We keep losing handling jobs because we have no compact air-driven axis with its own guide. Customers who build pick-and-place and small assembly machines want to bolt one on, plug in air and carry a tool plate. So I want a pneumatic rodless linear actuator with 500 mm of stroke. It has to lift 20 kg straight up on 6 bar, run at up to 3 m/s unloaded and work on 2 to 8 bar, from -10 to 60 °C. Its slide must run without play and take 3,000 N square to the stroke on its mounting face, whether pushed, pulled or sideways. It must stop softly by itself at both ends, tunable with a screwdriver, for the bare slide at 3 m/s or 20 kg at 0.5 m/s. Anyone going harder buys our shock absorbers.

Space is tight on these machines: 800 mm overall at most, nothing outside an 80 x 80 mm section, and under 5 kg because it often rides on another axis. Both air connections go on one end, G1/8. Our existing foot and flange mounts use four M4 screws on a 32.5 mm square. Tool plates use M5 at 20 mm pitch with a 9 mm centring sleeve. It should take our 5 mm drop-in proximity switches.

We expect 3,000 a year, and factory cost should land near 280 euros. We're a normal pneumatics firm: machining, turning, grinding, sheet metal, assembly and leak testing in house, and regular suppliers for castings, forgings, stampings, profiles, plastics, rubber, heat treatment, coatings and standard components.

# The design

**What 20 kg and 800 mm decide**

Lifting 20 kg takes 196 N. A 20 mm bore gives 188 N at 6 bar, so it can't hold the load. A 25 mm bore has 491 mm² and gives 295 N. After about 50 N of friction, 245 N is left against 203 N for payload and moving parts, which still accelerates the load at about 2 m/s². A 32 mm bore would use 1.6 times the air and swell the section. I take 25 mm.

A cylinder with a rod is over 1,000 mm long when extended 500 mm, so the force has to leave through the side. A magnetic coupling through a closed tube seals best, but it can slip at a hard stop and lose the slide's position. Stopping 20 kg at 0.5 m/s in 18 mm takes 139 N on average, or 335 N when moving down, and I allow 600 N for the peak. I choose a slotted barrel with a solid driver and accept the sealing work.

**Where the guide goes**

A plain sliding guide on the barrel is cheap but has play. Two 12 mm shafts beside a 45 mm barrel, each in a 21 mm ball bushing, take 87 mm and break the 80 mm width. Rails on the slot's face would have only 13 mm each side of the 19 mm driver. So one 23 x 10 mm profile rail sits on the barrel's side, and the slide reaches round the corner to the driver. Four recirculating ball blocks, two a side, carry the slide. Six set screws preload the upper pair against the lower, which removes the play.

The price is an offset. Thrust enters the slide 33 mm below the rail's middle: at the 600 N braking peak allowed above, 600 N x 33 mm is 19.8 N m, or 336 N on each pair of blocks 59 mm apart. That is small beside the 3,000 N asked for, but a payload whose centre stands out from the face adds to it.

**A barrel that does most of the work**

The barrel is 6063-T6, 694 mm long. One extrusion brings the bore, screw cores, switch slots, accessory groove, rail groove and a 5 mm air duct to the far end. At 3,000 a year this serves the cost aim better than machined bar and separate pipes. A steel barrel of this section would weigh about 6.7 kg by itself. A 2 mm web keeps the extrusion closed; milling the 4.5 mm slot removes it, and the bore is sized after the metal has sprung. The rail's 34 M4 screws, 20 mm apart, pull on one steel nut strip in its groove, so the barrel's side needs no tapping.

**Sealing a slot that opens**

I estimate that 8 bar opens the slot by about 0.2 mm, still to be measured. The polyurethane band therefore seals with thin lips in a 90° vee, where air keeps pressing them down. Two beads hold it behind ridges. It is an extrusion cut to length and hooked on die-cast zinc clamps at both ends. With its bow through the piston it is stretched 4.5 mm in 694, or 0.65%; at 60 °C expansion takes back about 0.5%. Whether creep leaves it taut isn't shown, and must be worked out from the polyurethane's data.

Outside, a 10 x 0.15 mm full-hard 301 stainless strip keeps dirt out. Two magnet strips hold it on its bed.

**Getting the thrust past both strips**

The piston body is a 144 mm length of 6061-T6 extrusion with neck and driver head in one section. A tunnel passes the band and a second opening passes the strip. The neck is 3.6 mm thick and 88 mm long. Moulded acetal band guides at its ends lift both strips aside, and their 4.3 mm fins keep the neck off the slot. Between the guides both strips can bow as far as the roofs of their openings, where I estimate that they rest with less than 1 N.

The slide takes the force 20 mm to one side of the neck, so 600 N twists it with 12 N m. Shear is 3 x 12,000 / (88 x 3.6²), about 32 MPa, reversing at every stroke. 6061-T6 endures about 56 MPa of reversed shear (0.58 x 97), and a neck of 44 mm would see 63 MPa. That is why the neck is so long, and why I use 6061 here and 1.5 mm root radii.

An 11 mm 42CrMo4 sleeve, screwed to the head, stands in a 12.5 mm hole in the slide. Two M8 set screws pinch it along the stroke. The joint has no backlash but floats across, so piston and guide don't fight each other.

Turned aluminium spigots close the piston on an M4 tie rod, metal on metal. They carry moulded polyurethane cups and turned acetal wear rings.

**Stopping in 18 mm**

The bare slide, 0.70 kg at 3 m/s, brings about 3.2 J. Over a 2 mm rubber bumper alone that is 1,600 N on average even if it flattened completely. Instead, a 9 mm spigot enters a floating lip seal 18 mm before the end and shuts the main exhaust. Trapped air leaves through a 1.5 mm bleed hole and past a needle with a screwdriver slot. On the return, supply air lifts the seal and passes round it. The die-cut nitrile bumper only takes the final touch. Steel pins in the slide meet external shock absorbers.

**Caps, ports and connections**

Both caps are die-cast A380, with pockets that even out the walls, then milled. Two parts with this many pockets would cost too much from solid at this volume. One cap has both G1/8 ports: the lower feeds the near chamber, the upper feeds the barrel's duct. Two spare ports on its side are plugged. Moulded plugs close the main ports in transit.

The M5 cap screws are cold-headed and tapped M4 inside, on the 32.5 mm square, so the mounts need no extra holes. The slide is milled from a 6063 extrusion and has the M5 row and centring recess. The driver cover is an extruded channel with moulded scrapers and felt wipers in its ends.

Guide, O-rings, magnets, dowels, tie rod, sealing ball and standard screws are bought. There are no cables, and valve, throttles and hoses are the customer's. A magnet in the piston works the switches.

**Building and servicing it**

Magnet strips and dowels go into the barrel first, then nut strip and rail. The slide, with its blocks screwed on and the coupling sleeve waiting inside, runs on from the end and is preloaded. The assembled piston enters and the band is threaded through its tunnel, then come clamps, cover strip and driver cover. Caps close the ends, and then the pinch screws are tightened. To replace a band, free the coupling sleeve and take off the caps and driver cover; the rail stays aligned. The blocks have grease nipples, and bore and slot are greased for life.

**Check against the brief**

- Stroke: met, 500 mm. The 694 mm barrel loses 183 mm to the piston and 11 mm to the cap noses.
- Lift 20 kg at 6 bar: met by calculation, 245 N against 203 N, as long as friction stays under 92 N; the 50 N is an estimate to be measured, also at -10 °C.
- 3 m/s: to be tested. Air for the far chamber moves at about 75 m/s in the 5 mm duct (491 / 19.6 x 3).
- 2 to 8 bar, -10 to 60 °C: to be tested for leakage, mainly at the band.
- No play: not shown at 60 °C. Preload and pinch screws remove it if they are set correctly, but the aluminium slide then outgrows the 44 mm of steel between its block seats by about 0.02 mm, which the preload must be worked out to cover.
- 3,000 N on the face: to be tested. A straight pull puts 750 N on each of four rail screws. A sideways load acts 24 mm above the rail's foot, and tipping about its edge, 9.8 mm from the screws, asks about 1,840 N of each. With screws 40 mm apart only two would share it, at 3,670 N each, which is close to an M4 screw's clamp force and at the limit of the nut strip's thread. That is why they stand 20 mm apart; this joint is the guide's weak spot. The guide supplier must also confirm the blocks, and how far the barrel bends between its end mounts has still to be worked out.
- Soft stops: to be tested at both stated speeds. 20 kg coming down is the hardest case, because over the 18 mm gravity adds 3.5 J to its 2.5 J, and the driving air 7.1 J at 8 bar. That needs about 17 bar on average in the cushion (13.1 J / 7.7 cm³), so caps, seals and slot must first be calculated for its peak. 20 kg at 3 m/s is 90 J and needs the shock absorbers.
- Length: met, 744 mm of 800. Section: met, 69 x 67 mm over the slide, of 80 x 80. Mass: met, about 4.5 kg of 5.
- Ports, mounts and tool plate: met, with two G1/8 on one cap, M4 on the 32.5 mm square and M5 at 20 mm pitch round a 9 mm recess.
- Switches: met by slots 5.2 mm wide, but drop-in types only, because the caps close the slots' ends.
- 280 euros: not costed; quotes and machining times must be added up before release. Extrusions, castings, mouldings and a bought guide serve it.

The neck's life under reversed twist is the other weak spot. Its 32 MPa stand against about 56 for smooth, bare metal. The notch at the roots and the anodising must still be counted in, and a broken neck drops a lifted load, so it also needs an endurance test at the 600 N peak. That test must also show how band and cover strip wear where they touch the roofs of their openings, above all at 60 °C, when the band is slackest.

design.py (build123d, millimetres) builds the pieces and their assembly, and ends with product, the parts list, where each made piece names the folder of its shop programs. Its other words: bodies: what moves as one, the first standing still; joins: how the copies of a body hold; joints: a tree, each at 0 in the pose drawn; holds_by: the pair that keeps a setting, or hand, or load; flexible: thin and springy; stops: copies that meet at the end of a range; order: each copy with the way it comes from, and how far; show: about six seconds of the product at work; stands: false if it is held, hung or bolted down; mounted: what a wall, door or bench holds; bends: pressed aside as the other moves; in_place: wound, tied or threaded where it sits; carries: the load of its use; yearly: how many are made in a year; spec: the ratings, loads, sizes and flows of such a product; aside: pushed off its place meanwhile; drives: what moves each axis; tools: tool points with their payload; tolerances: datums, sizes and fits that matter, by piece. Part 1 of 2:

FILE: design.py
"""Rodless pneumatic linear drive: 25 mm bore, 500 mm stroke, ball-guided slide, adjustable air cushions.

Pieces of one section are drawn on XY with the bore's axis at the origin: the slot faces -y, the rail -x,
and +z runs toward the connection cap. The assembly lays that frame on its slot side.
"""
from math import radians, sqrt, tan

from build123d import *


# ---- The drive
BORE = 25
STROKE = 500
BARREL_L = 694
WIDTH = 45
MID_Y = 2  # the middle of the cap screws, the rail and the slide lies this far above the bore
TOP_Y = MID_Y + WIDTH / 2
SIDE_X = WIDTH / 2
SCREW_SQUARE = 32.5
SCREW_SPOTS = [(i * SCREW_SQUARE / 2, MID_Y + j * SCREW_SQUARE / 2) for i, j in ((-1, 1), (1, 1), (1, -1), (-1, -1))]
TO_END = 5
SLIDE_Z = TO_END - STROKE / 2
AXIS_HEIGHT = 39
G18, G18_PITCH, G18_DRILL = 9.728, 0.907, 8.8  # pipe thread G1/8, ISO 228

# ---- Barrel
SLOT_FACE_Y = -21
BARREL_CORNER = 3
BARREL_BEVEL = (4, 6)
BORE_LEAD = 0.5  # lead-in for the nose's O-ring
SEAT_APEX_Y = -16.7  # the band's seat is a 90 degree vee that runs out into the bore
SLOT_W, SLOT_GRIP, SLOT_RIDGE_Y = 5.4, 4.7, -14.7  # the band's beads snap behind two ridges
LAND_W, LAND_Y = 4.5, -18.6  # the milled land in which the band guides run
RECESS_W, RECESS_DEPTH = 10.4, 0.4  # bed of the cover strip
HOLD_X, HOLD_SIZE, HOLD_PLAY, HOLD_L = 4.1, 1.5, 0.1, BARREL_L - 2  # two magnet strips hold the cover strip on its bed
T_OPEN, T_LIP, T_WIDE, T_DEEP, T_FLOOR = 5.4, 1.8, 11.5, 6.3, 6.4  # profile groove, slot 5
NUT_OPEN, NUT_LIP, NUT_WIDE, NUT_DEEP = 4.6, 2, 10.6, 5.5  # groove of the rail's nut strip
NUT_W, NUT_T, NUT_L, NUT_R = 10, 3, 684, 0.4
SUPPORT_X, SUPPORT_W, SUPPORT_DEEP = 18, 2.6, 1.6  # grooves for mid supports
SENSOR_PITCH, SENSOR_OPEN, SENSOR_WIDE, SENSOR_LIP, SENSOR_DEEP = 12, 5.2, 6.6, 1.4, 5.4  # for 5 mm drop-in proximity switches: the caps close the slots' ends
EDGE_W, EDGE_H = 1.5, 0.8  # the rail's reference edge
DUCT, DUCT_D = (-13.5, 10.7), 5  # feeds the far chamber
BARREL_THREAD, BARREL_CORE, BARREL_TAP_L = 5, 4.2, 17
DOWEL, DOWEL_D, DOWEL_L, DOWEL_IN, DOWEL_HOLE = (-10.5, -17), 4, 12, 7, 4.1  # clocks each cap and takes the slide's roll moment
DOWEL_ROOM = DOWEL_L - DOWEL_IN + 1  # the floor of the cap's hole keeps the dowel in the barrel

# ---- Sealing band and cover strip
# Both are made straight and drawn as made. The band guides bow them elastically through the driver, wherever it stands; that bow is left out
BAND_W, BAND_LIP, BAND_BEAD, BAND_BACK_Y = 10.5, 0.2, 5.2, -15.7  # thin lips, which the air lays on the seat however far the slot opens
BAND_GROOVE_W, BAND_GROOVE_DEEP = 2, 1.2  # lets the beads spring past the ridges
BAND_DIP, STRIP_LIFT = 5.5, 3  # in the driver the band runs so far inward, and the strip so far outward
BAND_TAIL, STRIP_TAIL = 15, 13.5  # band and strip reach this far into each cap
BAND_STRETCH = 1.5  # each end is drawn out so far onto its clamp; with the bow's 1.5 that is 0.65 %, and 60 C takes back 0.5 %
BAND_L = BARREL_L + 2 * (BAND_TAIL - BAND_STRETCH)
STRIP_W, STRIP_T, STRIP_L = 10, 0.15, BARREL_L + 2 * STRIP_TAIL
STRIP_Y = SLOT_FACE_Y + RECESS_DEPTH
CLAMP_W, CLAMP_T, CLAMP_L, CLAMP_DRAFT = 10, 5.3, 15.5, 2  # squeezes the band by 0.4, until its studs meet the cap
CLAMP_STUD_D, CLAMP_TONGUE = 3, (4.3, 4, 3)  # the tongue stands in the slot: width, height, length

# ---- Caps: z = 0 is the joint with the barrel
CAP_L, CAP_FACE = 25, 24.5
CAP_BOTTOM_Y, CAP_BEVEL = -26.5, (3, 7)
DRAFT_OUT, DRAFT_IN, DRAFT_DEEP = 1, 3, 2.2
HEAD_RECESS_D, HEAD_SEAT, RECESS_OPEN = 10.6, 20.5, 1.25
SCREW_HOLE, SCREW_NECK_HOLE, SCREW_NECK_Z = 5.5, 6.6, 10.5
NOSE_D, NOSE_L, NOSE_LEAD = 24.9, 5.5, 0.5
NOSE_GROOVE_D, NOSE_GROOVE_Z, NOSE_GROOVE_W = 22.6, -1.7, 2  # O-ring 22.5 x 1.5
CUSHION_BORE, CUSHION_DEPTH = 10, 17.3  # backs the cushion seal to within 0.5 of the spigot
MOUTH_D, MOUTH_LEAD, RELIEF_Z = 12, 0.4, (4, 10)  # the bore is this wide before the seal, and again where the passages meet it
SEAL_GROOVE_D, SEAL_GROOVE_Z, SEAL_GROOVE_W = 15, -0.8, 2.9
VENT_L, VENT_W, VENT_DEEP, VENT_RIM = 19, 4, 4.4, 0.8  # lets the supply past the lifted cushion seal and the seated bumper
DUCT_SEAT_D, DUCT_SEAT_DEEP = 8, 1.15  # O-ring 5 x 1.5
POCKET_W, POCKET_Y, POCKET_DEEP, POCKET_R, POCKET_LEAD = 13.2, -21.7, 16, 2.1, 0.5  # takes band, clamp and strip
CORE_R, CORE_RING_D = 0.8, 25.8
LOW_CORES = [(-6.3, 6.3, -20.4, -11.9, 22), (13.8, 18.8, -23, -18.8, 18), (-18.4, -13.4, -24, -19.4, 18)]  # cored pockets of the joint faces
NEAR_CORES = [*LOW_CORES, (13.3, 20, -9.5, 9, 11.5), (7, 20, 7.2, 13, 20), (6.2, 11.6, 9, 22, 19), (-11, -6.2, 14.4, 22, 19), (-8, 8, 9, 18, 3.5),
              (-19.8, -11, 1, 5.4, 9.5), (-8.6, -6, 9, 17, 9.5)]
FAR_CORES = [*LOW_CORES, (13.3, 20, -9.5, 2.8, 11.5), (6.6, 11.6, 15.2, 22, 5.5), (-11.6, 8.3, 12, 18, 5)]
CLAMP_SCREWS_Z, CLAMP_THREAD, CLAMP_SCREW_L = (4, 11), 4, 5  # each presses strip, clamp and a stud on the cap: metal all through
CROSS_Z = 7  # level of the needle and its cross drillings
NEEDLE_X, NEEDLE_THREAD, NEEDLE_PITCH = 10, 4, 0.5
NEEDLE_SPOT, NEEDLE_BORE, NEEDLE_TAP_Y, NEEDLE_ROOM = (8, -24), (5, -14), -6, (3.5, 0.8)  # diameter and end
NEEDLE_SEAT_D, NEEDLE_LEAD_D, BLEED_D = 2.5, 5.8, 1.5
PASSAGE_D, PASSAGE_PAST = 5, 3  # the cross passages end this far past the bore's axis
# connection cap
PORT_Y, PORT_THREAD_L, PORT_DEPTH = (0, 16), 8, 19.5
PAD_W, PAD_L = 16, 43.4
LOCATING_D, LOCATING_DEEP, LOCATING_FAR, LOCATING_NEAR = 3.3, 2, 39.1, 18
LOCATING_SPOTS = [(i * a / 2, MID_Y + b / 2) for i in (-1, 1)
                  for a, b in ((LOCATING_NEAR, LOCATING_FAR), (LOCATING_FAR, LOCATING_NEAR), (LOCATING_FAR, -LOCATING_NEAR))]
WINDOW_X, WINDOW_LOW, WINDOW_TOP, WINDOW_DEEP = (8.3, 15.8), (-9.3, -6.8), 6.5, 10
STEP_TOP, STEP_DEEP = 11.5, 1
LEDGE_Y, LEDGE_DEEP = 1.5, 3  # above this the windows are shallow
SIDE_PORTS = ((-5.5, 8), (9, 15))  # y and z of the spare ports on the rail side, 16 apart
SIDE_FLAT_X, SIDE_FLAT_Y = -22, (-13.5, 16.5)  # a milled flat gives each the 15 mm seat of ISO 1179-1
SIDE_PASSAGES, SIDE_THREAD_L, SIDE_PORT_DEPTH = ((-3.9, CROSS_Z), (10.6, 14)), 8, 10
NEAR_BLEED, NEAR_SEAT_END, NEAR_DUCT_END = (9.1, 3.2), 4.5, 15
PLUG_L = 6
# end cap
NOTCH_W, NOTCH_Z, NOTCH_Y = 14.6, 8, 12.5
SIDE_NOTCH_X, SIDE_NOTCH_Z = 11, 15
FAR_BLEED, FAR_PASSAGE_Y, FAR_DUCT_END = (9.3, -1.5), 7.4, CROSS_Z + DUCT_D / 2
FACE_CORES = [(-19.5, -8, -7.8, 11, 4), (-6.5, 9, -11, 10.5, 20.8)]  # pockets that even the walls from the outer face
FACE_PINS = [(6.3, -8.3, 4.6, 13), (6.3, 7.8, 4.6, 13), (10.6, 12.3, 3.8, 12)]  # round ones: x, y, diameter, depth
BALL_D, BALL_SEAT_D, BALL_SEAT_X, BALL_X = 6, 5.9, 17.5, 19.2

# ---- Cap screw: hexalobular socket T30, M4 inside for foot and flange mountings
CAP_SCREW_L, CAP_HEAD_D, CAP_HEAD_H = 35, 9, 4
CAP_NECK_D, CAP_NECK_L, CAP_BLANK_D, CAP_THREAD_L = 6.2, 8.5, 4.48, 18
TORX_OUT, TORX_IN, TORX_DEEP = 5.6, 4.05, 2.8
FOOT_THREAD, FOOT_CORE, FOOT_THREAD_L, FOOT_DRILL_L = 4, 3.3, 9, 10.6

# ---- Cushion needle
NEEDLE_TOP_Y, NEEDLE_L = -21, 23.5
NEEDLE_HEAD_D, NEEDLE_HEAD_L = 4.9, 5
NEEDLE_GROOVE_D, NEEDLE_GROOVE_Z, NEEDLE_GROOVE_W = 3.4, -2.2, 1.4  # O-ring 3.2 x 1
NEEDLE_RELIEF_D, NEEDLE_RELIEF_W, NEEDLE_THREAD_END = 3.2, 1, -12.5
NEEDLE_STEM_D, NEEDLE_TIP_D, NEEDLE_CONE_L = 3, 1.8, 5
NEEDLE_SLOT_W, NEEDLE_SLOT_DEEP = 1, 1.2
RETAINER_BORE, RETAINER_T, RETAINER_PRESS, RETAINER_LEAD = 3.8, 2.2, 0.04, (0.3, 0.7)  # a ring pressed into the cap stops the needle, with its O-ring still in the bore
NEEDLE_OPEN = (NEEDLE_SPOT[1] - NEEDLE_TOP_Y) / NEEDLE_PITCH * 360

# ---- Transit plug
TRANSIT_FLANGE_D, TRANSIT_WALL, TRANSIT_STEM_D, TRANSIT_STEM_L = 15.5, 0.9, 8.7, 6
TRANSIT_RIBS, TRANSIT_RIB_D, TRANSIT_RIB_W = 8, 9.8, 0.5  # the crests of the port's thread bite into these ribs
TAB_L, TAB_W, TAB_BAR, TAB_GRIP, TAB_TURNS = 24.5, 12.4, 2.6, (3.5, 1.6), (-10, -7)

# ---- Piston, from its middle outward
# Body and spigots are clamped metal on metal by the tie rod; no plastic lies in that stack.
BODY_D, BODY_L, NECK_L, NECK_W = 24, 144, 88, 3.6
NECK_R, STRIP_WAY_R = 1.5, 0.6  # the thrust reverses through these roots at every stroke
BODY_FLAT_Y, BODY_APEX_Y = -5, SEAT_APEX_Y + 0.8  # beyond the neck the body is milled flat for the band guides
ROD_D, ROD_L, ROD_HOLE = 4, 164, 5
VOID_R, VOID_W, VOID_ARC = 7.4, 4.2, (65, 100)
TUNNEL_W, TUNNEL_FOOT_W, TUNNEL_Y, TUNNEL_FLANK_Y = 11.6, 6, -10.6, -6.2  # clears the band all round
TUNNEL_CROWN_Y, TUNNEL_TOP_Y = -4.6, -3.4  # between the saddles the band arches further inward, at most up to this roof, where it rests lightly
DRIVER_HEAD_W, DRIVER_HEAD_Y = 14, (-21.6, -36)
STRIP_WAY_W, STRIP_WAY_Y = 10.8, (-23.2, -26.3)  # clears the strip at its edges; its bow may rest lightly on the roof
MAGNET_L, MAGNET_W, MAGNET_T, MAGNET_X, MAGNET_PLAY = 8, 5, 4, 6.7, 0.1  # poled along the stroke, midway between the sensor slots
SPIGOT_Z = BODY_L / 2
PILOT_D, PILOT_L, PILOT_SEAT_D, PILOT_SEAT_L, HUB_D, HUB_L = 6.95, 4, 7, 5, 21, 8.5
BACK_FLANGE_D, FRONT_FLANGE_D, FLANGE_FACE = 24.2, 23.6, 17.5
PISTON_GROOVE_D, PISTON_GROOVE_Z, PISTON_GROOVE_W = 18, 10.5, 4.5
SPIGOT_D, SPIGOT_TIP, SPIGOT_TIP_D, SPIGOT_TAPER = 9, 40.5, 6.3, 2  # its cone centres the floating seal, and its full diameter cushions 18 mm; the tip stays 1.8 off the bore's floor
SPIGOT_THREAD_L, SPIGOT_DRILL_L, SPIGOT_HEX, SPIGOT_HEX_L, SPIGOT_HEX_DRILL_L = 16, 19, 4, 4, 6
BUMPER_D, BUMPER_HOLE, BUMPER_T, BUMPER_SEAT_D = 22, 8, 2, 8.2
WEAR_D, WEAR_BORE, WEAR_L, WEAR_GROOVE = 24.8, 21.1, 8, (1.5, 0.5)  # the groove stores grease; bore, band and slot are greased for life
SEAL_H, SEAL_HEEL, SEAL_LIP, SEAL_PRESS = 4, 1.5, 0.75, 0.3

# ---- Band guide, from the neck's end outward
# Its saddle lifts the band out of the seat and its ramp lays it back; its fin lifts the strip, and keeps the neck off the slot's land.
GUIDE_D, GUIDE_L, GUIDE_PLAY, GUIDE_DRAFT, GUIDE_SHUT = 24.6, (BODY_L - NECK_L) / 2, 0.1, 0.5, 5
GUIDE_END = GUIDE_L - 0.7  # stops short of the spigot, which leaves room for the mark of its gate
GUIDE_R, GUIDE_CREST, SADDLE_L = 25, 1.5, 10.5  # every face that band or strip runs on has this radius
FIN_W, FIN_APEX_Y = 4.4, SEAT_APEX_Y + 0.5
RAMP_W, RAMP_Y, RAMP_FROM, ROOF_T = 3, -12.2, 13, 1.5
PEG_D, PEG_L, PEG_HOLE_L, PEG_PRESS, PEG_X, PEG_Z = 3, 3, 3.3, 0.08, 8.3, 10

# ---- Cushion seal
# It floats in its groove. Trapped air presses its back on the groove's flank; the supply lifts it off, and passes round it into the vent.
CHECK_D, CHECK_BORE, CHECK_T, CHECK_LIP_H, CHECK_PRESS = 14, 9.6, 2.2, 3.7, 0.3

# ---- Driver
COVER_W, COVER_L, COVER_PLAY, COVER_Y = 19, 145, 0.2, -38.5
COVER_SCREW_PITCH, COVER_SCREW_D, COVER_SCREW_L, COVER_HOLE, COVER_SINK = 99, 3, 10, 3.4, 6.2
SCRAPER_FLANGE, SCRAPER_WALL, SCRAPER_IN, SCRAPER_DRAFT, SCRAPER_LEAN = 2, 1.6, 5, 0.5, 5
WIPER_W, WIPER_T, WIPER_H, WIPER_PRESS, WIPER_Z = 9.6, 3, 6, 0.7, 71.6  # a felt pad that bears on the strip
WIPER_R, WIPER_GRIP, WIPER_WALL = 0.5, 0.2, 1.2
SCRAPER_BOSS_D, SCRAPER_BOSS_H, SCRAPER_PILOT = 6, 9, 2.4
COUPLING_Y, COUPLING_X, COUPLING_THREAD = -31, -20, 5
SLEEVE_D, SLEEVE_L, SLEEVE_PILOT_D, SLEEVE_PILOT_L, SLEEVE_BORE = 11, 16, 6.95, 4.4, 5.3
SLEEVE_SEAT_D, SLEEVE_SEAT_DEEP, SLEEVE_HOLE = 7, 2.6, 7.5
SLEEVE_X = -COVER_W / 2 + COVER_PLAY  # its shoulder presses the cover against the driver's head

# ---- Rail and ball blocks: origin on the rail's foot
RAIL_L, RAIL_W, RAIL_H, RAIL_FOOT_W, RAIL_LIP = 690, 23, 10, 19.6, 1.5
RAIL_PITCH, RAIL_SCREWS, RAIL_HOLE, RAIL_SINK_D, RAIL_SINK = 20, 34, 4.5, 8, 5
RAIL_SPOTS = [(i - (RAIL_SCREWS - 1) / 2) * RAIL_PITCH for i in range(RAIL_SCREWS)]
RAIL_THREAD, RAIL_CAP_T = 4, 0.9
TRACK_X, TRACK_Y, GUIDE_BALL, GUIDE_BALLS = -6, 10.2, 3, 9
BLOCK_X, BLOCK_Y, BLOCK_L, RETURN_L = (-12.5, -1.5), 22, 30, 7
BLOCK_Z, BLOCK_SCREW_Y, BLOCK_SCREW_PITCH, BLOCK_THREAD_L = 29.5, 16, 20, 7.5
NIPPLE_Y, NIPPLE_THREAD, NIPPLE_L = 16, 3, 4

# ---- Slide
SLIDE_L, SLIDE_FACE_X, SLIDE_TOP_Y = 105, -46.5, 28.5
SLIDE_LIP_X, SLIDE_LEG_X, SLIDE_LEG_Y = -24, -10, -22
SLIDE_BEVEL_W, SLIDE_BEVEL_ANGLE = 16, 30
SEAT_X, SEAT_Y = -SIDE_X + BLOCK_X[0], (MID_Y - BLOCK_Y, MID_Y + BLOCK_Y + 0.5)
LOAD_SLOT = (6.2, 1.5, 12, 6, 6.2)  # opening, lip, width, depth and floor of the two T-slots
BLOCK_SCREW_HOLE, BLOCK_SCREW_SINK_D, BLOCK_SCREW_X = 3.4, 6, -37.4
BLOCK_SCREW_SPOTS = [(MID_Y + j * BLOCK_SCREW_Y, i * BLOCK_Z + k * BLOCK_SCREW_PITCH / 2)
                     for j in (1, -1) for i, k in ((-1, -1), (-1, 1), (1, -1), (1, 1))]
PRELOAD_X, PRELOAD_PITCH, PRELOAD_THREAD = -29, 12.5, 3
PRELOAD_Z = [i * BLOCK_Z + k * PRELOAD_PITCH for i in (-1, 1) for k in (-1, 0, 1)]
LOAD_THREAD, LOAD_PITCH, CENTRING_D, CENTRING_DEEP = 5, 20, 9, 2.1  # M5 fixings and a 9 mm centring sleeve
STOP_X, STOP_D, STOP_L, STOP_PRESS = -40.75, 9, 10, 0.04
PLATE_L, PLATE_W, PLATE_DEEP, PLATE_R = 52, 16, 0.3, 2.2  # recess for the type plate
COUPLING_HOLE, PINCH_THREAD, PINCH_L, PINCH_WAY_D, PINCH_WAY_L = 9, 8, 16, 8.5, 31
SLEEVE_ROOM_D, SLEEVE_ROOM_L = 12.5, 22  # the sleeve floats across in it, and backs into it to free the cover

BASE = (Align.CENTER, Align.CENTER, Align.MIN)
HANG = (Align.CENTER, Align.CENTER, Align.MAX)
DRILL_POINT = 140


# ---- Features that several pieces use

def outline(corners, mode=Mode.ADD):
    """A polygon through (x, y) or (x, y, corner radius), in the open sketch."""
    with BuildSketch(mode=Mode.PRIVATE) as shape:
        with BuildLine():
            Polyline([c[:2] for c in corners], close=True)
        make_face()
        for x, y, radius in (c for c in corners if len(c) > 2):
            fillet(shape.vertices().sort_by_distance((x, y, 0))[0], radius)
    face = shape.sketch.face()
    add(face if face.normal_at().Z > 0 else -face, mode=mode)


def both_sides(half):
    """The corners of an outline that is symmetric about x = 0, from those on the right."""
    return half + [(-x, *rest) for x, *rest in reversed(half)]


def facing(at, out):
    """The place of a hole or screw whose mouth at `at` looks along `out`."""
    return Plane(at, z_dir=out).location


def drill(d, depth, point=True):
    """A drilled hole down from each current location."""
    Cylinder(d / 2, depth, align=HANG, mode=Mode.SUBTRACT)
    if point:
        with Locations((0, 0, -depth)):
            Cone(0, d / 2, d / 2 / tan(radians(DRILL_POINT / 2)), align=HANG, mode=Mode.SUBTRACT)


def countersink(d, depth):
    """A 90 degree lead-in of d across at each current location."""
    Cone(d / 2 - depth, d / 2, depth, align=HANG, mode=Mode.SUBTRACT)


def turned(profile):
    """A body of revolution about z through (radius, z)."""
    with BuildSketch(Plane.XZ) as section:
        outline(profile)
    revolve(section.sketch, Axis.Z)


def hex_socket(across, depth, z):
    with BuildSketch(Plane.XY.offset(z)) as socket:
        RegularPolygon(across / 2, 6, major_radius=False)
    extrude(socket.sketch, -depth, mode=Mode.SUBTRACT)


def t_groove(opening, lip, width, depth, floor, mouth=0.4):
    """Corners of a T-groove that goes down from y = 0."""
    return both_sides([(opening / 2 + mouth, 1), (opening / 2 + mouth, 0), (opening / 2, -mouth), (opening / 2, -lip, 0.3),
                       (width / 2, -lip, 0.5), (width / 2, -lip - 1.6, 1), (floor / 2, -depth, 0.8)])


def hump(y, way, crest, z):
    """The point (y, z) at z of an arc of GUIDE_R whose crest stands at y and bulges toward way."""
    return y - way * (GUIDE_R - sqrt(GUIDE_R ** 2 - (z - crest) ** 2)), z


# ---- Barrel, band and strip

def barrel_section(stock=0.0):
    """stock: what the extrusion leaves in the bore for sizing."""
    with BuildSketch() as section:
        outline(both_sides([(SIDE_X - BARREL_BEVEL[0], SLOT_FACE_Y, 1.5), (SIDE_X, SLOT_FACE_Y + BARREL_BEVEL[1], 1.5),
                            (SIDE_X, TOP_Y, BARREL_CORNER)]))
        edge_y = MID_Y - RAIL_FOOT_W / 2
        outline([(-SIDE_X + 1, edge_y), (-SIDE_X - EDGE_H, edge_y, 0.3), (-SIDE_X - EDGE_H, edge_y - EDGE_W, 0.3),
                 (-SIDE_X + 1, edge_y - EDGE_W - EDGE_H - 1)])
        Circle(BORE / 2 - stock, mode=Mode.SUBTRACT)
        # the band's seat with its ridges, and the strip's bed; a web between them keeps the extrusion closed
        ridge, flare = SLOT_GRIP / 2, (SLOT_W - SLOT_GRIP) / 2
        outline(both_sides([(BORE / 4, 0), (BORE / 4, SEAT_APEX_Y + BORE / 4), (ridge, SEAT_APEX_Y + ridge), (ridge, SLOT_RIDGE_Y),
                            (SLOT_W / 2, SLOT_RIDGE_Y - 1.5 * flare), (SLOT_W / 2, LAND_Y + flare), (LAND_W / 2, LAND_Y)]), Mode.SUBTRACT)
        outline(both_sides([(RECESS_W / 2, STRIP_Y), (RECESS_W / 2, SLOT_FACE_Y - 1)]), Mode.SUBTRACT)
        with Locations((-HOLD_X, STRIP_Y), (HOLD_X, STRIP_Y)):
            Rectangle(HOLD_SIZE + HOLD_PLAY, HOLD_SIZE, align=(Align.CENTER, Align.MIN), mode=Mode.SUBTRACT)
        with Locations((0, TOP_Y)):
            outline(t_groove(T_OPEN, T_LIP, T_WIDE, T_DEEP, T_FLOOR), Mode.SUBTRACT)
        with Locations(Pos(-SIDE_X, MID_Y) * Rot(Z=90)):
            outline(both_sides([(NUT_OPEN / 2, 1), (NUT_OPEN / 2, -NUT_LIP), (NUT_WIDE / 2, -NUT_LIP, 0.4), (NUT_WIDE / 2, -NUT_DEEP, 1.2)]), Mode.SUBTRACT)
        with Locations((-SUPPORT_X, TOP_Y), (SUPPORT_X, TOP_Y)):
            outline(both_sides([(SUPPORT_W / 2, 1), (SUPPORT_W / 2, -SUPPORT_DEEP, 0.8)]), Mode.SUBTRACT)
        with Locations([Pos(SIDE_X, MID_Y + i * SENSOR_PITCH / 2) * Rot(Z=-90) for i in (-1, 1)]):
            outline(both_sides([(SENSOR_OPEN / 2, 1), (SENSOR_OPEN / 2, -SENSOR_LIP), (SENSOR_WIDE / 2, -SENSOR_LIP - 0.4, 0.5),
                                (SENSOR_WIDE / 2, -SENSOR_DEEP, 1.5)]), Mode.SUBTRACT)
        with Locations(SCREW_SPOTS):
            Circle(BARREL_CORE / 2, mode=Mode.SUBTRACT)
        with Locations(DUCT):
            Circle(DUCT_D / 2, mode=Mode.SUBTRACT)
    return section.sketch


def make_barrel():
    with BuildPart() as barrel:
        extrude(barrel_section(), BARREL_L / 2, both=True)
        with Locations((0, (LAND_Y + STRIP_Y) / 2)):  # the slot, milled through the web
            Box(LAND_W, LAND_Y - STRIP_Y + 0.2, BARREL_L, mode=Mode.SUBTRACT)
        for way in (1, -1):
            with Locations([facing((x, y, way * BARREL_L / 2), (0, 0, way)) for x, y in SCREW_SPOTS]):
                drill(BARREL_THREAD, BARREL_TAP_L, point=False)
            with Locations(facing((0, 0, way * BARREL_L / 2), (0, 0, way))):
                countersink(BORE + 2 * BORE_LEAD, 2 * BORE_LEAD)
            with Locations(facing((way * DOWEL[0], DOWEL[1], way * BARREL_L / 2), (0, 0, way))):
                drill(DOWEL_D, DOWEL_IN + 1)
    return barrel.part


def band_section():
    edge, neck, bead, groove = BAND_W / 2, SLOT_GRIP / 2, BAND_BEAD / 2, BAND_GROOVE_W / 2
    lip_y = -sqrt((BORE / 2) ** 2 - edge ** 2) - BAND_LIP
    with BuildSketch() as section:
        outline(both_sides([(edge, -BORE / 4), (edge, lip_y), (neck, SEAT_APEX_Y + neck), (neck, SLOT_RIDGE_Y), (bead, SLOT_RIDGE_Y - 1.5 * (bead - neck)),
                            (bead, BAND_BACK_Y + 0.4), (bead - 0.4, BAND_BACK_Y), (groove, BAND_BACK_Y), (groove, BAND_BACK_Y + BAND_GROOVE_DEEP, 0.6)]))
        Circle(BORE / 2, mode=Mode.SUBTRACT)  # its hollow face completes the bore
    return section.sketch


BAND_HOLES_Z = [way * (BARREL_L / 2 + z - BAND_STRETCH) for way in (1, -1) for z in CLAMP_SCREWS_Z]


def make_sealing_band():
    with BuildPart() as band:
        extrude(band_section(), BAND_L / 2, both=True)
        with Locations([facing((0, BAND_BACK_Y, z), (0, -1, 0)) for z in BAND_HOLES_Z]):
            drill(CLAMP_STUD_D, BORE / 4, point=False)
    return band.part


def make_cover_strip():
    with BuildPart() as strip:
        Box(STRIP_W, STRIP_T, STRIP_L)
    return strip.part


def make_band_clamp():
    """Origin on its back, at the barrel's end. The stretched band hooks on the studs and holds it there while the cap goes over it."""
    width, height, length = CLAMP_TONGUE
    back, stud, reach = Plane((0, 0, 0), (-1, 0, 0), (0, 1, 0)), CLAMP_STUD_D / 2, -NOSE_D / 2 - STRIP_Y
    with BuildPart() as clamp:
        with BuildSketch(back):
            outline(both_sides([(CLAMP_W / 2, 0, 0.5), (CLAMP_W / 2, CLAMP_L, 2)]))
        extrude(amount=CLAMP_T, taper=CLAMP_DRAFT)
        with BuildSketch(back):
            outline(both_sides([(width / 2, -length, 1), (width / 2, length)]))
        extrude(amount=height, taper=CLAMP_DRAFT)
        with Locations([facing((0, CLAMP_T, z), (0, 1, 0)) for z in CLAMP_SCREWS_Z]):
            Cone(stud, stud - (reach - CLAMP_T) * tan(radians(CLAMP_DRAFT)), reach - CLAMP_T, align=BASE)
    return clamp.part


def make_rail_nut_strip():
    with BuildPart() as strip:
        with BuildSketch():
            RectangleRounded(NUT_T, NUT_W, NUT_R)
        extrude(amount=NUT_L / 2, both=True)
        with Locations([facing((-NUT_T / 2, 0, z), (-1, 0, 0)) for z in RAIL_SPOTS]):
            drill(RAIL_THREAD, NUT_T, point=False)
    return strip.part


# ---- Caps

def cap_section():
    with BuildSketch() as section:
        outline(both_sides([(SIDE_X - CAP_BEVEL[0], CAP_BOTTOM_Y, 1.5), (SIDE_X, CAP_BOTTOM_Y + CAP_BEVEL[1], 1.5), (SIDE_X, TOP_Y, BARREL_CORNER)]))
    return section.sketch


def core_out(corners, floor):
    """A drafted pocket from a cap's outer face down to z = floor."""
    with BuildSketch(Plane.XY.offset(CAP_FACE)) as pocket:
        outline(corners)
    extrude(pocket.sketch, floor - CAP_FACE, taper=DRAFT_IN, mode=Mode.SUBTRACT)


def joint_cores(pockets):
    """The die's cores that even a cap's walls from the joint face, round the nose: (x, x, y, y, depth) each."""
    with BuildPart() as cores:
        for left, right, low, high, depth in pockets:
            with BuildPart():
                with BuildSketch():
                    outline([(left, low), (right, low), (right, high), (left, high)])
                core = extrude(amount=depth, taper=DRAFT_DEEP)
                fillet(core.edges().filter_by(lambda e: e.center().Z > 0.1), CORE_R)
        Cone(CORE_RING_D / 2, CORE_RING_D / 2 + CAP_L * tan(radians(DRAFT_DEEP)), CAP_L, align=BASE, mode=Mode.SUBTRACT)
    return cores.part


def cap_body():
    """The cast block of both caps, with its four screw recesses: the upper two open to the corners, the lower two to the sides."""
    with BuildPart() as body:
        extrude(cap_section(), CAP_FACE, taper=DRAFT_OUT)
        for x, y in SCREW_SPOTS:
            with Locations((x, y, CAP_FACE)):
                Cone(HEAD_RECESS_D / 2 - (CAP_FACE - HEAD_SEAT) * tan(radians(DRAFT_IN)), HEAD_RECESS_D / 2, CAP_FACE - HEAD_SEAT,
                     align=HANG, mode=Mode.SUBTRACT)
            way = 1 if x > 0 else -1
            low, high = (y - RECESS_OPEN, y + HEAD_RECESS_D) if y > 0 else (y - HEAD_RECESS_D / 2 + 0.3, y + RECESS_OPEN)
            inner, outer = x - way * RECESS_OPEN * (y > 0), x + way * HEAD_RECESS_D
            core_out([(inner, low), (outer, low), (outer, high), (inner, high)], HEAD_SEAT)
    return body.part


def connection_cap_casting():
    with BuildPart() as cap:
        add(cap_body())
        for way in (-1, 1):
            inner, outer = (way * x for x in WINDOW_X)
            core_out([(inner, WINDOW_LOW[0], 1.2), (outer, WINDOW_LOW[1], 1.2), (outer, LEDGE_Y, 1.2), (inner, LEDGE_Y, 1.2)], CAP_FACE - WINDOW_DEEP)
            for top, depth in ((WINDOW_TOP, LEDGE_DEEP), (STEP_TOP, STEP_DEEP)):
                inner, outer = inner + way * 0.05, outer - way * 0.05
                core_out([(inner, LEDGE_Y - 3), (outer, LEDGE_Y - 3), (outer, top, 1.2), (inner, top, 1.2)], CAP_FACE - depth)
        add(joint_cores(NEAR_CORES), mode=Mode.SUBTRACT)
    return cap.part


def end_cap_casting():
    with BuildPart() as cap:
        add(cap_body())
        core_out(both_sides([(NOTCH_W / 2, NOTCH_Y, 2), (NOTCH_W / 2, TOP_Y + 3)]), NOTCH_Z)
        low, high = MID_Y - NOTCH_W / 2, MID_Y + NOTCH_W / 2
        core_out([(SIDE_NOTCH_X, low, 2), (SIDE_X + 3, low), (SIDE_X + 3, high), (SIDE_NOTCH_X, high, 2)], SIDE_NOTCH_Z)
        for left, right, low, high, floor in FACE_CORES:
            core_out([(left, low, 2), (right, low, 2), (right, high, 2), (left, high, 2)], floor)
        for x, y, d, depth in FACE_PINS:
            with Locations((x, y, CAP_FACE)):
                Cone(d / 2 - depth * tan(radians(DRAFT_IN)), d / 2, depth, align=HANG, mode=Mode.SUBTRACT)
        add(joint_cores(FAR_CORES), mode=Mode.SUBTRACT)
    return cap.part


def band_pocket():
    with BuildSketch() as pocket:
        outline(both_sides([(POCKET_W / 2, 0), (POCKET_W / 2, POCKET_Y)]))
        Circle(NOSE_D / 2, mode=Mode.SUBTRACT)
        fillet(pocket.vertices().filter_by(lambda v: abs(v.X) > 1), POCKET_R)
    return pocket.sketch


def machine_cap(duct, duct_end, bleed, seat_end):
    """What both caps have: nose, cushion bore, screw and dowel holes, band pocket, duct and needle valve."""
    nose, groove = NOSE_D / 2, NOSE_GROOVE_D / 2
    turned([(0, 0), (nose, 0), (nose, NOSE_GROOVE_Z), (groove, NOSE_GROOVE_Z), (groove, NOSE_GROOVE_Z - NOSE_GROOVE_W), (nose, NOSE_GROOVE_Z - NOSE_GROOVE_W),
            (nose, NOSE_LEAD - NOSE_L), (nose - NOSE_LEAD, -NOSE_L), (0, -NOSE_L)])
    with Locations(facing((0, 0, -NOSE_L), (0, 0, -1))):
        drill(CUSHION_BORE, NOSE_L + CUSHION_DEPTH, point=False)
        drill(MOUTH_D, NOSE_L + SEAL_GROOVE_Z - 1, point=False)
        countersink(MOUTH_D + 2 * MOUTH_LEAD, 2 * MOUTH_LEAD)
    with Locations((0, 0, -NOSE_L)):
        Box(VENT_W, NOSE_D + 1, VENT_RIM, align=BASE, mode=Mode.SUBTRACT)
    with Locations((0, 0, RELIEF_Z[1])):
        drill(MOUTH_D, RELIEF_Z[1] - RELIEF_Z[0], point=False)
    with Locations((0, 0, SEAL_GROOVE_Z)):
        drill(SEAL_GROOVE_D, SEAL_GROOVE_W, point=False)
    with BuildSketch(Plane.XY.offset(-NOSE_L)) as vent:
        SlotOverall(VENT_L, VENT_W, rotation=90)
    extrude(vent.sketch, VENT_DEEP, mode=Mode.SUBTRACT)
    with Locations([(x, y, HEAD_SEAT) for x, y in SCREW_SPOTS]):
        drill(SCREW_HOLE, HEAD_SEAT, point=False)
        drill(SCREW_NECK_HOLE, HEAD_SEAT - SCREW_NECK_Z)
    extrude(band_pocket(), POCKET_DEEP, mode=Mode.SUBTRACT)
    with BuildSketch() as lead:  # leads the strip's end in
        with Locations((0, POCKET_Y + POCKET_R)):
            SlotCenterToCenter(POCKET_W - 2 * POCKET_R, 2 * (POCKET_R + POCKET_LEAD))
    extrude(lead.sketch, 2 * POCKET_LEAD, taper=45, mode=Mode.SUBTRACT)
    with Locations(facing((*DOWEL, 0), (0, 0, -1))):
        drill(DOWEL_HOLE, DOWEL_ROOM)
    with Locations(facing((*duct, 0), (0, 0, -1))):
        drill(DUCT_SEAT_D, DUCT_SEAT_DEEP, point=False)
        drill(DUCT_D, duct_end)
    with Locations(facing((*bleed, -NOSE_L), (0, 0, -1))):
        drill(BLEED_D, NOSE_L + CROSS_Z + BLEED_D / 2)
    with Locations([facing((0, CAP_BOTTOM_Y, z), (0, -1, 0)) for z in CLAMP_SCREWS_Z]):
        drill(CLAMP_THREAD, POCKET_Y - CAP_BOTTOM_Y + 1, point=False)
    with Locations(facing((NEEDLE_X, CAP_BOTTOM_Y, CROSS_Z), (0, -1, 0))):
        for d, end in ((NEEDLE_SPOT[0], NEEDLE_SPOT[1] - 0.5), (NEEDLE_SPOT[0] - 0.2, NEEDLE_SPOT[1]), (NEEDLE_THREAD, NEEDLE_TAP_Y)):
            drill(d, end - CAP_BOTTOM_Y, point=False)
        for d, end in (NEEDLE_BORE, NEEDLE_ROOM, (NEEDLE_SEAT_D, seat_end)):
            drill(d, end - CAP_BOTTOM_Y)
    with Locations(facing((NEEDLE_X, NEEDLE_SPOT[1], CROSS_Z), (0, -1, 0))):
        countersink(NEEDLE_LEAD_D, 1)


def port_pad():
    with BuildSketch(Plane.XY.offset(CAP_FACE)) as pad:
        with Locations((0, MID_Y)):
            SlotOverall(PAD_L, PAD_W, rotation=90)
    return pad.sketch


def make_connection_cap():
    with BuildPart() as cap:
        add(connection_cap_casting())
        extrude(port_pad(), CAP_L - CAP_FACE, taper=DRAFT_IN)
        machine_cap(DUCT, NEAR_DUCT_END, NEAR_BLEED, NEAR_SEAT_END)
        with Locations([(x, y, CAP_FACE) for x, y in LOCATING_SPOTS]):
            drill(LOCATING_D, LOCATING_DEEP)
        with Locations([(0, y, CAP_L) for y in PORT_Y]):  # G1/8 ports: the lower feeds the near chamber, the upper the duct
            drill(G18_DRILL, PORT_DEPTH, point=False)
            drill(G18, PORT_THREAD_L, point=False)
        with Locations((SIDE_FLAT_X, SIDE_FLAT_Y[0], 0)):
            Box(1, SIDE_FLAT_Y[1] - SIDE_FLAT_Y[0], CAP_L, align=(Align.MAX, Align.MIN, Align.MIN), mode=Mode.SUBTRACT)
        with Locations([facing((SIDE_FLAT_X, y, z), (-1, 0, 0)) for y, z in SIDE_PORTS]):  # spare G1/8 ports
            drill(G18_DRILL, SIDE_PORT_DEPTH, point=False)
            drill(G18, SIDE_THREAD_L, point=False)
        with Locations([facing((SIDE_FLAT_X, y, z), (-1, 0, 0)) for y, z in SIDE_PASSAGES]):  # these join the ports, the duct and the cushion bore
            drill(PASSAGE_D, PASSAGE_PAST - SIDE_FLAT_X)
        with Locations(facing((0, *SIDE_PASSAGES[0]), (-1, 0, 0))):  # needle to exhaust
            drill(NEEDLE_SEAT_D, NEEDLE_X)
    return cap.part


def make_end_cap():
    with BuildPart() as cap:
        add(end_cap_casting())
        machine_cap((-DUCT[0], DUCT[1]), FAR_DUCT_END, FAR_BLEED, FAR_PASSAGE_Y - 1)
        with Locations(facing((SIDE_X, FAR_PASSAGE_Y, CROSS_Z), (1, 0, 0))):  # joins the duct, the needle and the cushion bore
            drill(PASSAGE_D, SIDE_X + PASSAGE_PAST)
            drill(BALL_SEAT_D, SIDE_X - BALL_SEAT_X, point=False)
    return cap.part


def torx_section():
    with BuildSketch() as section:
        with BuildLine():
            for turn in range(0, 360, 60):
                mean = (TORX_OUT + TORX_IN) / 4
                ThreePointArc(*(Vector(r, 0).rotate(Axis.Z, turn + a) for r, a in ((mean, -13), (TORX_OUT / 2, 0), (mean, 13))))
                ThreePointArc(*(Vector(r, 0).rotate(Axis.Z, turn + a) for r, a in ((mean, 13), (TORX_IN / 2, 30), (mean, 47))))
        make_face()
    return section.sketch


def cap_screw_profile(thread_d):
    """From the head's top to the tip; the thread is rolled up from the shank's diameter."""
    head, neck, blank, thread, tip = CAP_HEAD_D / 2, CAP_NECK_D / 2, CAP_BLANK_D / 2, thread_d / 2, -CAP_SCREW_L
    rolled = [(blank, tip + CAP_THREAD_L), (thread, tip + CAP_THREAD_L)] if thread > blank else []
    return [(0, CAP_HEAD_H), (head - 0.3, CAP_HEAD_H), (head, CAP_HEAD_H - 0.3), (head, 0.2), (head - 0.2, 0), (neck + 0.15, 0), (neck, -0.15),
            (neck, -CAP_NECK_L), (blank, -CAP_NECK_L - 1.5), *rolled, (thread, tip), (0, tip)]


def make_cap_screw():
    with BuildPart() as screw:
        turned(cap_screw_profile(BARREL_THREAD))
        extrude(Pos(Z=CAP_HEAD_H) * torx_section(), -TORX_DEEP, mode=Mode.SUBTRACT)
        with Locations((0, 0, CAP_HEAD_H)):
            drill(FOOT_CORE, FOOT_DRILL_L)
            drill(FOOT_THREAD, FOOT_THREAD_L, point=False)
    return screw.part


def make_cushion_needle():
    head, groove, relief, thread, stem = (d / 2 for d in (NEEDLE_HEAD_D, NEEDLE_GROOVE_D, NEEDLE_RELIEF_D, NEEDLE_THREAD, NEEDLE_STEM_D))
    groove_end, relief_end = NEEDLE_GROOVE_Z - NEEDLE_GROOVE_W, -NEEDLE_HEAD_L - NEEDLE_RELIEF_W
    with BuildPart() as needle:
        turned([(0, 0), (head, 0), (head, NEEDLE_GROOVE_Z), (groove, NEEDLE_GROOVE_Z), (groove, groove_end), (head, groove_end),
                (head, 0.3 - NEEDLE_HEAD_L), (head - 0.3, -NEEDLE_HEAD_L), (relief, -NEEDLE_HEAD_L), (relief, relief_end), (thread, relief_end),
                (thread, NEEDLE_THREAD_END + thread - stem), (stem, NEEDLE_THREAD_END), (stem, NEEDLE_CONE_L - NEEDLE_L),
                (NEEDLE_TIP_D / 2, -NEEDLE_L), (0, -NEEDLE_L)])
        Box(2 * NEEDLE_HEAD_D, NEEDLE_SLOT_W, NEEDLE_SLOT_DEEP, align=HANG, mode=Mode.SUBTRACT)
    return needle.part


def make_needle_retainer():
    outer, bore, (taper, lead) = (NEEDLE_SPOT[0] + RETAINER_PRESS) / 2, RETAINER_BORE / 2, RETAINER_LEAD
    with BuildPart() as ring:
        turned([(bore, 0), (outer - taper, 0), (outer, lead), (outer, RETAINER_T), (bore, RETAINER_T)])
    return ring.part


def make_cushion_seal():
    """Its back lies on z = 0; the lip is drawn as moulded, CHECK_PRESS into the spigot."""
    bore, lip = CHECK_BORE / 2, SPIGOT_D / 2 - CHECK_PRESS
    with BuildPart() as seal:
        turned([(bore, 0), (CHECK_D / 2 - 0.05, 0), (CHECK_D / 2, CHECK_T), (bore + 0.6, CHECK_T), (lip + SEAL_LIP, CHECK_LIP_H), (lip, CHECK_LIP_H)])
    return seal.part


def make_transit_plug():
    stem, flange, wall = TRANSIT_STEM_D / 2, TRANSIT_FLANGE_D / 2, TRANSIT_WALL
    with BuildPart() as plug:
        with BuildSketch():  # the flange and its pull ring
            Rectangle(TAB_L - TAB_GRIP[0] / 2, TAB_W, align=(Align.MAX, Align.CENTER))
            with Locations(((TAB_GRIP[0] - TAB_L - flange - 0.5) / 2, 0)):
                RectangleRounded(TAB_L - TAB_GRIP[0] - flange - 0.5, TAB_W - 2 * TAB_BAR, 1, mode=Mode.SUBTRACT)
            Circle(flange)
        extrude(amount=wall)
        with BuildSketch():
            with Locations((TAB_GRIP[0] / 2 - TAB_L, 0)):
                RectangleRounded(TAB_GRIP[0] + 0.2, TAB_W + 0.4, 1.5)
        extrude(amount=TAB_GRIP[1], taper=3)
        turned([(0, 0), (stem, 0), (stem, -TRANSIT_STEM_L / 2), (stem - 0.6, -TRANSIT_STEM_L, 0.8), (0, -TRANSIT_STEM_L)])
        with BuildSketch(Plane.XZ) as side:
            outline([(stem - 0.5, 0), (TRANSIT_RIB_D / 2, 0), (TRANSIT_RIB_D / 2, -TRANSIT_STEM_L / 3), (stem - 0.5, 1.5 - TRANSIT_STEM_L)])
        rib = extrude(side.sketch, TRANSIT_RIB_W / 2, both=True, mode=Mode.PRIVATE)
        with PolarLocations(0, TRANSIT_RIBS):
            add(rib)
        with Locations((0, 0, wall)):
            Cone(stem - wall - 0.6, stem - wall, TRANSIT_STEM_L, align=HANG, mode=Mode.SUBTRACT)
            countersink(2 * stem, wall)
    return plug.part


# ---- Piston

def piston_body_section():
    with BuildSketch() as section:
        Circle(BODY_D / 2)
        outline(both_sides([(BODY_D / 4, BODY_APEX_Y + BODY_D / 4), (NECK_W / 2, BODY_APEX_Y + NECK_W / 2, NECK_R), (NECK_W / 2, DRIVER_HEAD_Y[0], NECK_R),
                            (DRIVER_HEAD_W / 2, DRIVER_HEAD_Y[0], 0.6), (DRIVER_HEAD_W / 2, DRIVER_HEAD_Y[1], 0.8)]))
        Circle(ROD_HOLE / 2, mode=Mode.SUBTRACT)
        with BuildLine(mode=Mode.PRIVATE) as void:
            CenterArc((0, 0), VOID_R, *VOID_ARC)
        SlotArc(void.edge(), VOID_W, mode=Mode.SUBTRACT)
        half, foot = TUNNEL_W / 2, TUNNEL_FOOT_W / 2
        outline(both_sides([(1, TUNNEL_CROWN_Y, 2), (half - 2, TUNNEL_TOP_Y, 1), (half, TUNNEL_TOP_Y, 0.4), (half, TUNNEL_FLANK_Y, 0.5),
                            (foot, TUNNEL_FLANK_Y + foot - half, 1), (foot, TUNNEL_Y, 0.5)]), Mode.SUBTRACT)
        outline(both_sides([(STRIP_WAY_W / 2, STRIP_WAY_Y[0], STRIP_WAY_R), (STRIP_WAY_W / 2, STRIP_WAY_Y[1], 0.4)]), Mode.SUBTRACT)
    return section.sketch


def magnet_pocket():
    width = MAGNET_W + MAGNET_PLAY
    with BuildSketch(Plane.YZ.offset(MAGNET_X)) as pocket:
        with Locations((MID_Y, 0)):
            SlotCenterToCenter(MAGNET_L, width, rotation=90)
    return pocket.sketch


PEG_SPOTS = [(i * PEG_X, BODY_FLAT_Y, way * (NECK_L / 2 + PEG_Z)) for way in (1, -1) for i in (-1, 1)]


def make_piston_body():
    with BuildPart() as body:
        extrude(piston_body_section(), BODY_L / 2, both=True)
        for way in (1, -1):
            with Locations((0, BODY_FLAT_Y, way * (NECK_L + GUIDE_L) / 2)):
                Box(BODY_D, BODY_FLAT_Y - DRIVER_HEAD_Y[1], GUIDE_L, align=(Align.CENTER, Align.MAX, Align.CENTER), mode=Mode.SUBTRACT)
            with Locations(facing((0, 0, way * BODY_L / 2), (0, 0, way))):
                drill(PILOT_SEAT_D - 0.2, PILOT_SEAT_L, point=False)
                drill(PILOT_SEAT_D, PILOT_SEAT_L - 0.5, point=False)
        with Locations([facing(spot, (0, -1, 0)) for spot in PEG_SPOTS]):
            drill(PEG_D, PEG_HOLE_L)
        with Locations(facing((-DRIVER_HEAD_W / 2, COUPLING_Y, 0), (-1, 0, 0))):
            drill(COUPLING_THREAD, DRIVER_HEAD_W, point=False)
            drill(SLEEVE_SEAT_D, SLEEVE_SEAT_DEEP, point=False)
        extrude(magnet_pocket(), BODY_D / 2, mode=Mode.SUBTRACT)
    return body.part


GUIDE_TOP = Plane((0, BODY_FLAT_Y, 0), (1, 0, 0), (0, -1, 0))  # seen from the slot: x across, y along the stroke


def band_trough():
    """The band's way over the saddle, open toward the piston's flat. Its ends lean, for the mould to shut on."""
    crest, half, foot = BAND_BACK_Y + BAND_DIP, TUNNEL_W / 2, TUNNEL_FOOT_W / 2
    with BuildPart() as trough:
        with BuildSketch(Plane.XY.offset(GUIDE_CREST)):
            outline(both_sides([(half + 0.6, 0), (half + 0.2, TUNNEL_FLANK_Y), (foot, TUNNEL_FLANK_Y + foot - half - 0.2), (foot - 0.1, crest)]))
        revolve(axis=Axis((0, crest - GUIDE_R, GUIDE_CREST), (1, 0, 0)))
        with BuildSketch(GUIDE_TOP):
            outline(both_sides([(BODY_D / 2, -0.5), (BODY_D / 2, SADDLE_L)]))
        extrude(amount=BORE / 2, taper=GUIDE_SHUT, mode=Mode.INTERSECT)
    return trough.part


def make_band_guide():
    fin, fin_y, half, peg = FIN_W / 2, STRIP_Y - STRIP_LIFT, TUNNEL_W / 2, (PEG_D + PEG_PRESS) / 2
    height, lean = BODY_FLAT_Y - fin_y, tan(radians(GUIDE_DRAFT))
    with BuildPart() as guide:
        with BuildSketch():
            Circle(GUIDE_D / 2)
            outline(both_sides([(GUIDE_D / 4, FIN_APEX_Y + GUIDE_D / 4), (fin, FIN_APEX_Y + fin), (fin - (FIN_APEX_Y + fin - fin_y + 1) * lean, fin_y - 1)]))
        extrude(amount=GUIDE_L)
        with BuildSketch(GUIDE_TOP):
            outline(both_sides([(GUIDE_D, GUIDE_PLAY), (GUIDE_D, GUIDE_END)]))
        extrude(amount=height + 1, taper=GUIDE_DRAFT, mode=Mode.INTERSECT)
        with BuildSketch(Plane.YZ):  # beyond the saddle only two cheeks and a roof are left; the fin's back is the strip's way
            nose = SADDLE_L - (height - 1) * tan(radians(GUIDE_SHUT))
            with BuildLine():
                back = ThreePointArc(*(hump(fin_y, -1, GUIDE_CREST, z) for z in (0, GUIDE_CREST, nose)))
                Polyline(back @ 1, (BODY_FLAT_Y, SADDLE_L), (BODY_FLAT_Y, RAMP_FROM), (BODY_FLAT_Y - ROOF_T, RAMP_FROM + 0.5), (BODY_FLAT_Y - ROOF_T, GUIDE_L),
                         (fin_y - 2, GUIDE_L), (fin_y - 2, 0), back @ 0)
            make_face()
        channel = extrude(amount=GUIDE_D, both=True, mode=Mode.PRIVATE)
        with BuildSketch() as width:
            outline(both_sides([(half - 0.1, BODY_FLAT_Y), (half + 0.3, fin_y - 2)]))
        add(channel & extrude(width.sketch, GUIDE_L, mode=Mode.PRIVATE), mode=Mode.SUBTRACT)
        with BuildSketch(Plane.YZ) as side:  # the ramp bears on the middle of the band's face, clear of the lips
            start, end = RAMP_FROM + 1, GUIDE_END - GUIDE_PLAY
            with BuildLine():
                ramp = ThreePointArc(*(hump(RAMP_Y, -1, GUIDE_L - 1, z) for z in (start, (start + end) / 2, end)))
                Polyline(ramp @ 1, (BODY_FLAT_Y - 1, end + 0.07), (BODY_FLAT_Y - 1, start - 0.3), ramp @ 0)
            make_face()
        with BuildSketch() as rib:
            outline(both_sides([(RAMP_W / 2, BODY_FLAT_Y), (RAMP_W / 2 - 0.15, RAMP_Y - 1)]))
        add(extrude(side.sketch, RAMP_W, both=True, mode=Mode.PRIVATE) & extrude(rib.sketch, GUIDE_L, mode=Mode.PRIVATE))
        add(band_trough(), mode=Mode.SUBTRACT)
        with Locations([facing((i * PEG_X, BODY_FLAT_Y, PEG_Z), (0, 1, 0)) for i in (-1, 1)]):
            Cylinder(peg, PEG_L - 0.5, align=BASE)
            with Locations((0, 0, PEG_L - 0.5)):
                Cone(peg, peg - 0.3, 0.5, align=BASE)
    return guide.part

def make_cushion_spigot():
    pilot, hub, back, groove, front, seat, spigot = (d / 2 for d in (PILOT_D, HUB_D, BACK_FLANGE_D, PISTON_GROOVE_D, FRONT_FLANGE_D, BUMPER_SEAT_D, SPIGOT_D))
    groove_end = PISTON_GROOVE_Z + PISTON_GROOVE_W
    with BuildPart() as part:
        turned([(0, -PILOT_L), (pilot - 0.4, -PILOT_L), (pilot, 0.4 - PILOT_L), (pilot, 0), (hub - 0.4, 0), (hub, 0.4), (hub, HUB_L), (back, HUB_L),
                (back, PISTON_GROOVE_Z), (groove, PISTON_GROOVE_Z), (groove, groove_end), (front, groove_end),
                (front, FLANGE_FACE - 1.2), (front - 0.7, FLANGE_FACE), (seat, FLANGE_FACE), (seat, FLANGE_FACE + BUMPER_T),
                (spigot, FLANGE_FACE + BUMPER_T), (spigot, SPIGOT_TIP - SPIGOT_TAPER), (SPIGOT_TIP_D / 2, SPIGOT_TIP), (0, SPIGOT_TIP)])
        with Locations(facing((0, 0, -PILOT_L), (0, 0, -1))):  # blind, so that no air passes along the tie rod
            drill(ROD_D - 0.7, SPIGOT_DRILL_L)
            drill(ROD_D, SPIGOT_THREAD_L, point=False)
        with Locations((0, 0, SPIGOT_TIP)):
            drill(SPIGOT_HEX, SPIGOT_HEX_DRILL_L)
        hex_socket(SPIGOT_HEX, SPIGOT_HEX_L, SPIGOT_TIP)
    return part.part


def make_piston_seal():
    """A round U-cup that works at any angle, lips up; each lip is drawn as moulded, SEAL_PRESS into its face."""
    inner, outer = PISTON_GROOVE_D / 2, BORE / 2 - 0.3
    lip_in, lip_out, middle = inner - SEAL_PRESS, BORE / 2 + SEAL_PRESS, (inner + outer) / 2
    with BuildPart() as seal:
        turned([(inner, 0), (outer, 0), (lip_out, SEAL_H), (lip_out - SEAL_LIP, SEAL_H), (middle + 0.6, SEAL_HEEL, 0.4),
                (middle - 0.6, SEAL_HEEL, 0.4), (lip_in + SEAL_LIP, SEAL_H), (lip_in, SEAL_H)])
    return seal.part


def make_wear_ring():
    outer, (width, depth) = WEAR_D / 2, WEAR_GROOVE
    low, high = (WEAR_L - width) / 2, (WEAR_L + width) / 2
    with BuildPart() as ring:
        turned([(WEAR_BORE / 2, 0), (outer, 0), (outer, low), (outer - depth, low), (outer - depth, high), (outer, high), (outer, WEAR_L - 0.3),
                (outer - 0.3, WEAR_L), (WEAR_BORE / 2, WEAR_L)])
    return ring.part


def make_bumper():
    with BuildPart() as bumper:
        with BuildSketch():
            Circle(BUMPER_D / 2)
            Circle(BUMPER_HOLE / 2, mode=Mode.SUBTRACT)
        extrude(amount=BUMPER_T)
    return bumper.part


# ---- Driver

def cover_section():
    outer, inner, (rim, roof) = COVER_W / 2, DRIVER_HEAD_W / 2 + COVER_PLAY, DRIVER_HEAD_Y
    with BuildSketch() as section:
        outline(both_sides([(outer, COVER_Y, 0.8), (outer, rim, 0.4), (inner, rim, 0.4), (inner, roof, 0.4)]))
    return section.sketch


def make_driver_cover():
    with BuildPart() as cover:
        extrude(cover_section(), COVER_L / 2, both=True)
        with Locations([facing((0, COVER_Y, i * COVER_SCREW_PITCH / 2), (0, -1, 0)) for i in (-1, 1)]):
            drill(COVER_HOLE, DRIVER_HEAD_Y[1] - COVER_Y, point=False)
            countersink(COVER_SINK, COVER_SINK / 2 - 1)
        with Locations(facing((-COVER_W / 2, COUPLING_Y, 0), (-1, 0, 0))):
            drill(SLEEVE_HOLE, COVER_W / 2, point=False)
    return cover.part


SCRAPER_H = DRIVER_HEAD_Y[0] - DRIVER_HEAD_Y[1]
SCRAPER_END = (COVER_L - COVER_SCREW_PITCH) / 2
SCRAPER_MOUTH = Plane((0, -SCRAPER_IN, SCRAPER_H), z_dir=(0, 1, tan(radians(SCRAPER_LEAN))))  # its open end leans, for the mould to shut on
WIPER_AT = WIPER_Z - COVER_SCREW_PITCH / 2
WIPER_TIP_Y = STRIP_Y - STRIP_T + WIPER_PRESS
WIPER_SUNK = WIPER_H - (WIPER_TIP_Y - DRIVER_HEAD_Y[0])


def scraper_room():
    """The way of the strip through the scraper, open toward the driver's head, and the wiper's pocket."""
    with BuildPart() as room:
        with BuildSketch(Plane.XY.offset(SCRAPER_H)):
            half = DRIVER_HEAD_W / 2 - SCRAPER_WALL + 0.1
            outline(both_sides([(half, -2 * SCRAPER_IN), (half, WIPER_AT - WIPER_T / 2 - WIPER_WALL, 0.8)]))
        extrude(amount=SCRAPER_WALL + 0.3 - SCRAPER_H, taper=SCRAPER_DRAFT)
        Cone(SCRAPER_BOSS_D / 2 + 0.15, SCRAPER_BOSS_D / 2, SCRAPER_BOSS_H, align=BASE, mode=Mode.SUBTRACT)
        Cylinder(SCRAPER_PILOT / 2, SCRAPER_H, align=BASE)
        split(bisect_by=SCRAPER_MOUTH)
        with BuildSketch(Plane.XY.offset(SCRAPER_H)):
            with Locations((0, WIPER_AT)):
                Rectangle(WIPER_W, WIPER_T - WIPER_GRIP)
        extrude(amount=-WIPER_SUNK, taper=SCRAPER_DRAFT)
    return room.part


def make_strip_scraper():
    """Origin on its screw, under the cover's roof; y runs toward the driver's end, z toward the barrel."""
    with BuildPart() as scraper:
        with BuildSketch(Plane.XY.offset(SCRAPER_H)):
            outline(both_sides([(DRIVER_HEAD_W / 2, -2 * SCRAPER_IN), (DRIVER_HEAD_W / 2, SCRAPER_END + 1)]))
        extrude(amount=-SCRAPER_H, taper=SCRAPER_DRAFT)
        split(bisect_by=SCRAPER_MOUTH)
        with BuildSketch(Plane.XY.offset(SCRAPER_H)):
            outline(both_sides([(COVER_W / 2, SCRAPER_END), (COVER_W / 2, SCRAPER_END + SCRAPER_FLANGE, 0.6)]))
        extrude(amount=COVER_Y - DRIVER_HEAD_Y[0], taper=SCRAPER_DRAFT)
        with BuildSketch():  # cored out under the wiper's pocket
            outline(both_sides([(WIPER_W / 2, WIPER_AT - WIPER_T / 2, 0.5), (WIPER_W / 2, SCRAPER_END - 0.2, 0.5)]))
        extrude(amount=SCRAPER_H - WIPER_SUNK - SCRAPER_WALL, taper=SCRAPER_DRAFT, mode=Mode.SUBTRACT)
        add(scraper_room(), mode=Mode.SUBTRACT)
    return scraper.part


def make_strip_wiper():
    """Sweeps the strip and lays it on its bed; drawn as cut, WIPER_PRESS into the strip."""
    with BuildPart() as wiper:
        with BuildSketch():
            RectangleRounded(WIPER_W, WIPER_H, WIPER_R)
        extrude(amount=WIPER_T)
    return wiper.part


def make_coupling_sleeve():
    body, pilot, bore = SLEEVE_D / 2, SLEEVE_PILOT_D / 2, SLEEVE_BORE / 2
    with BuildPart() as sleeve:
        turned([(bore, -SLEEVE_PILOT_L), (pilot - 0.3, -SLEEVE_PILOT_L), (pilot, 0.3 - SLEEVE_PILOT_L), (pilot, 0), (body, 0),
                (body, SLEEVE_L), (bore, SLEEVE_L)])
    return sleeve.part
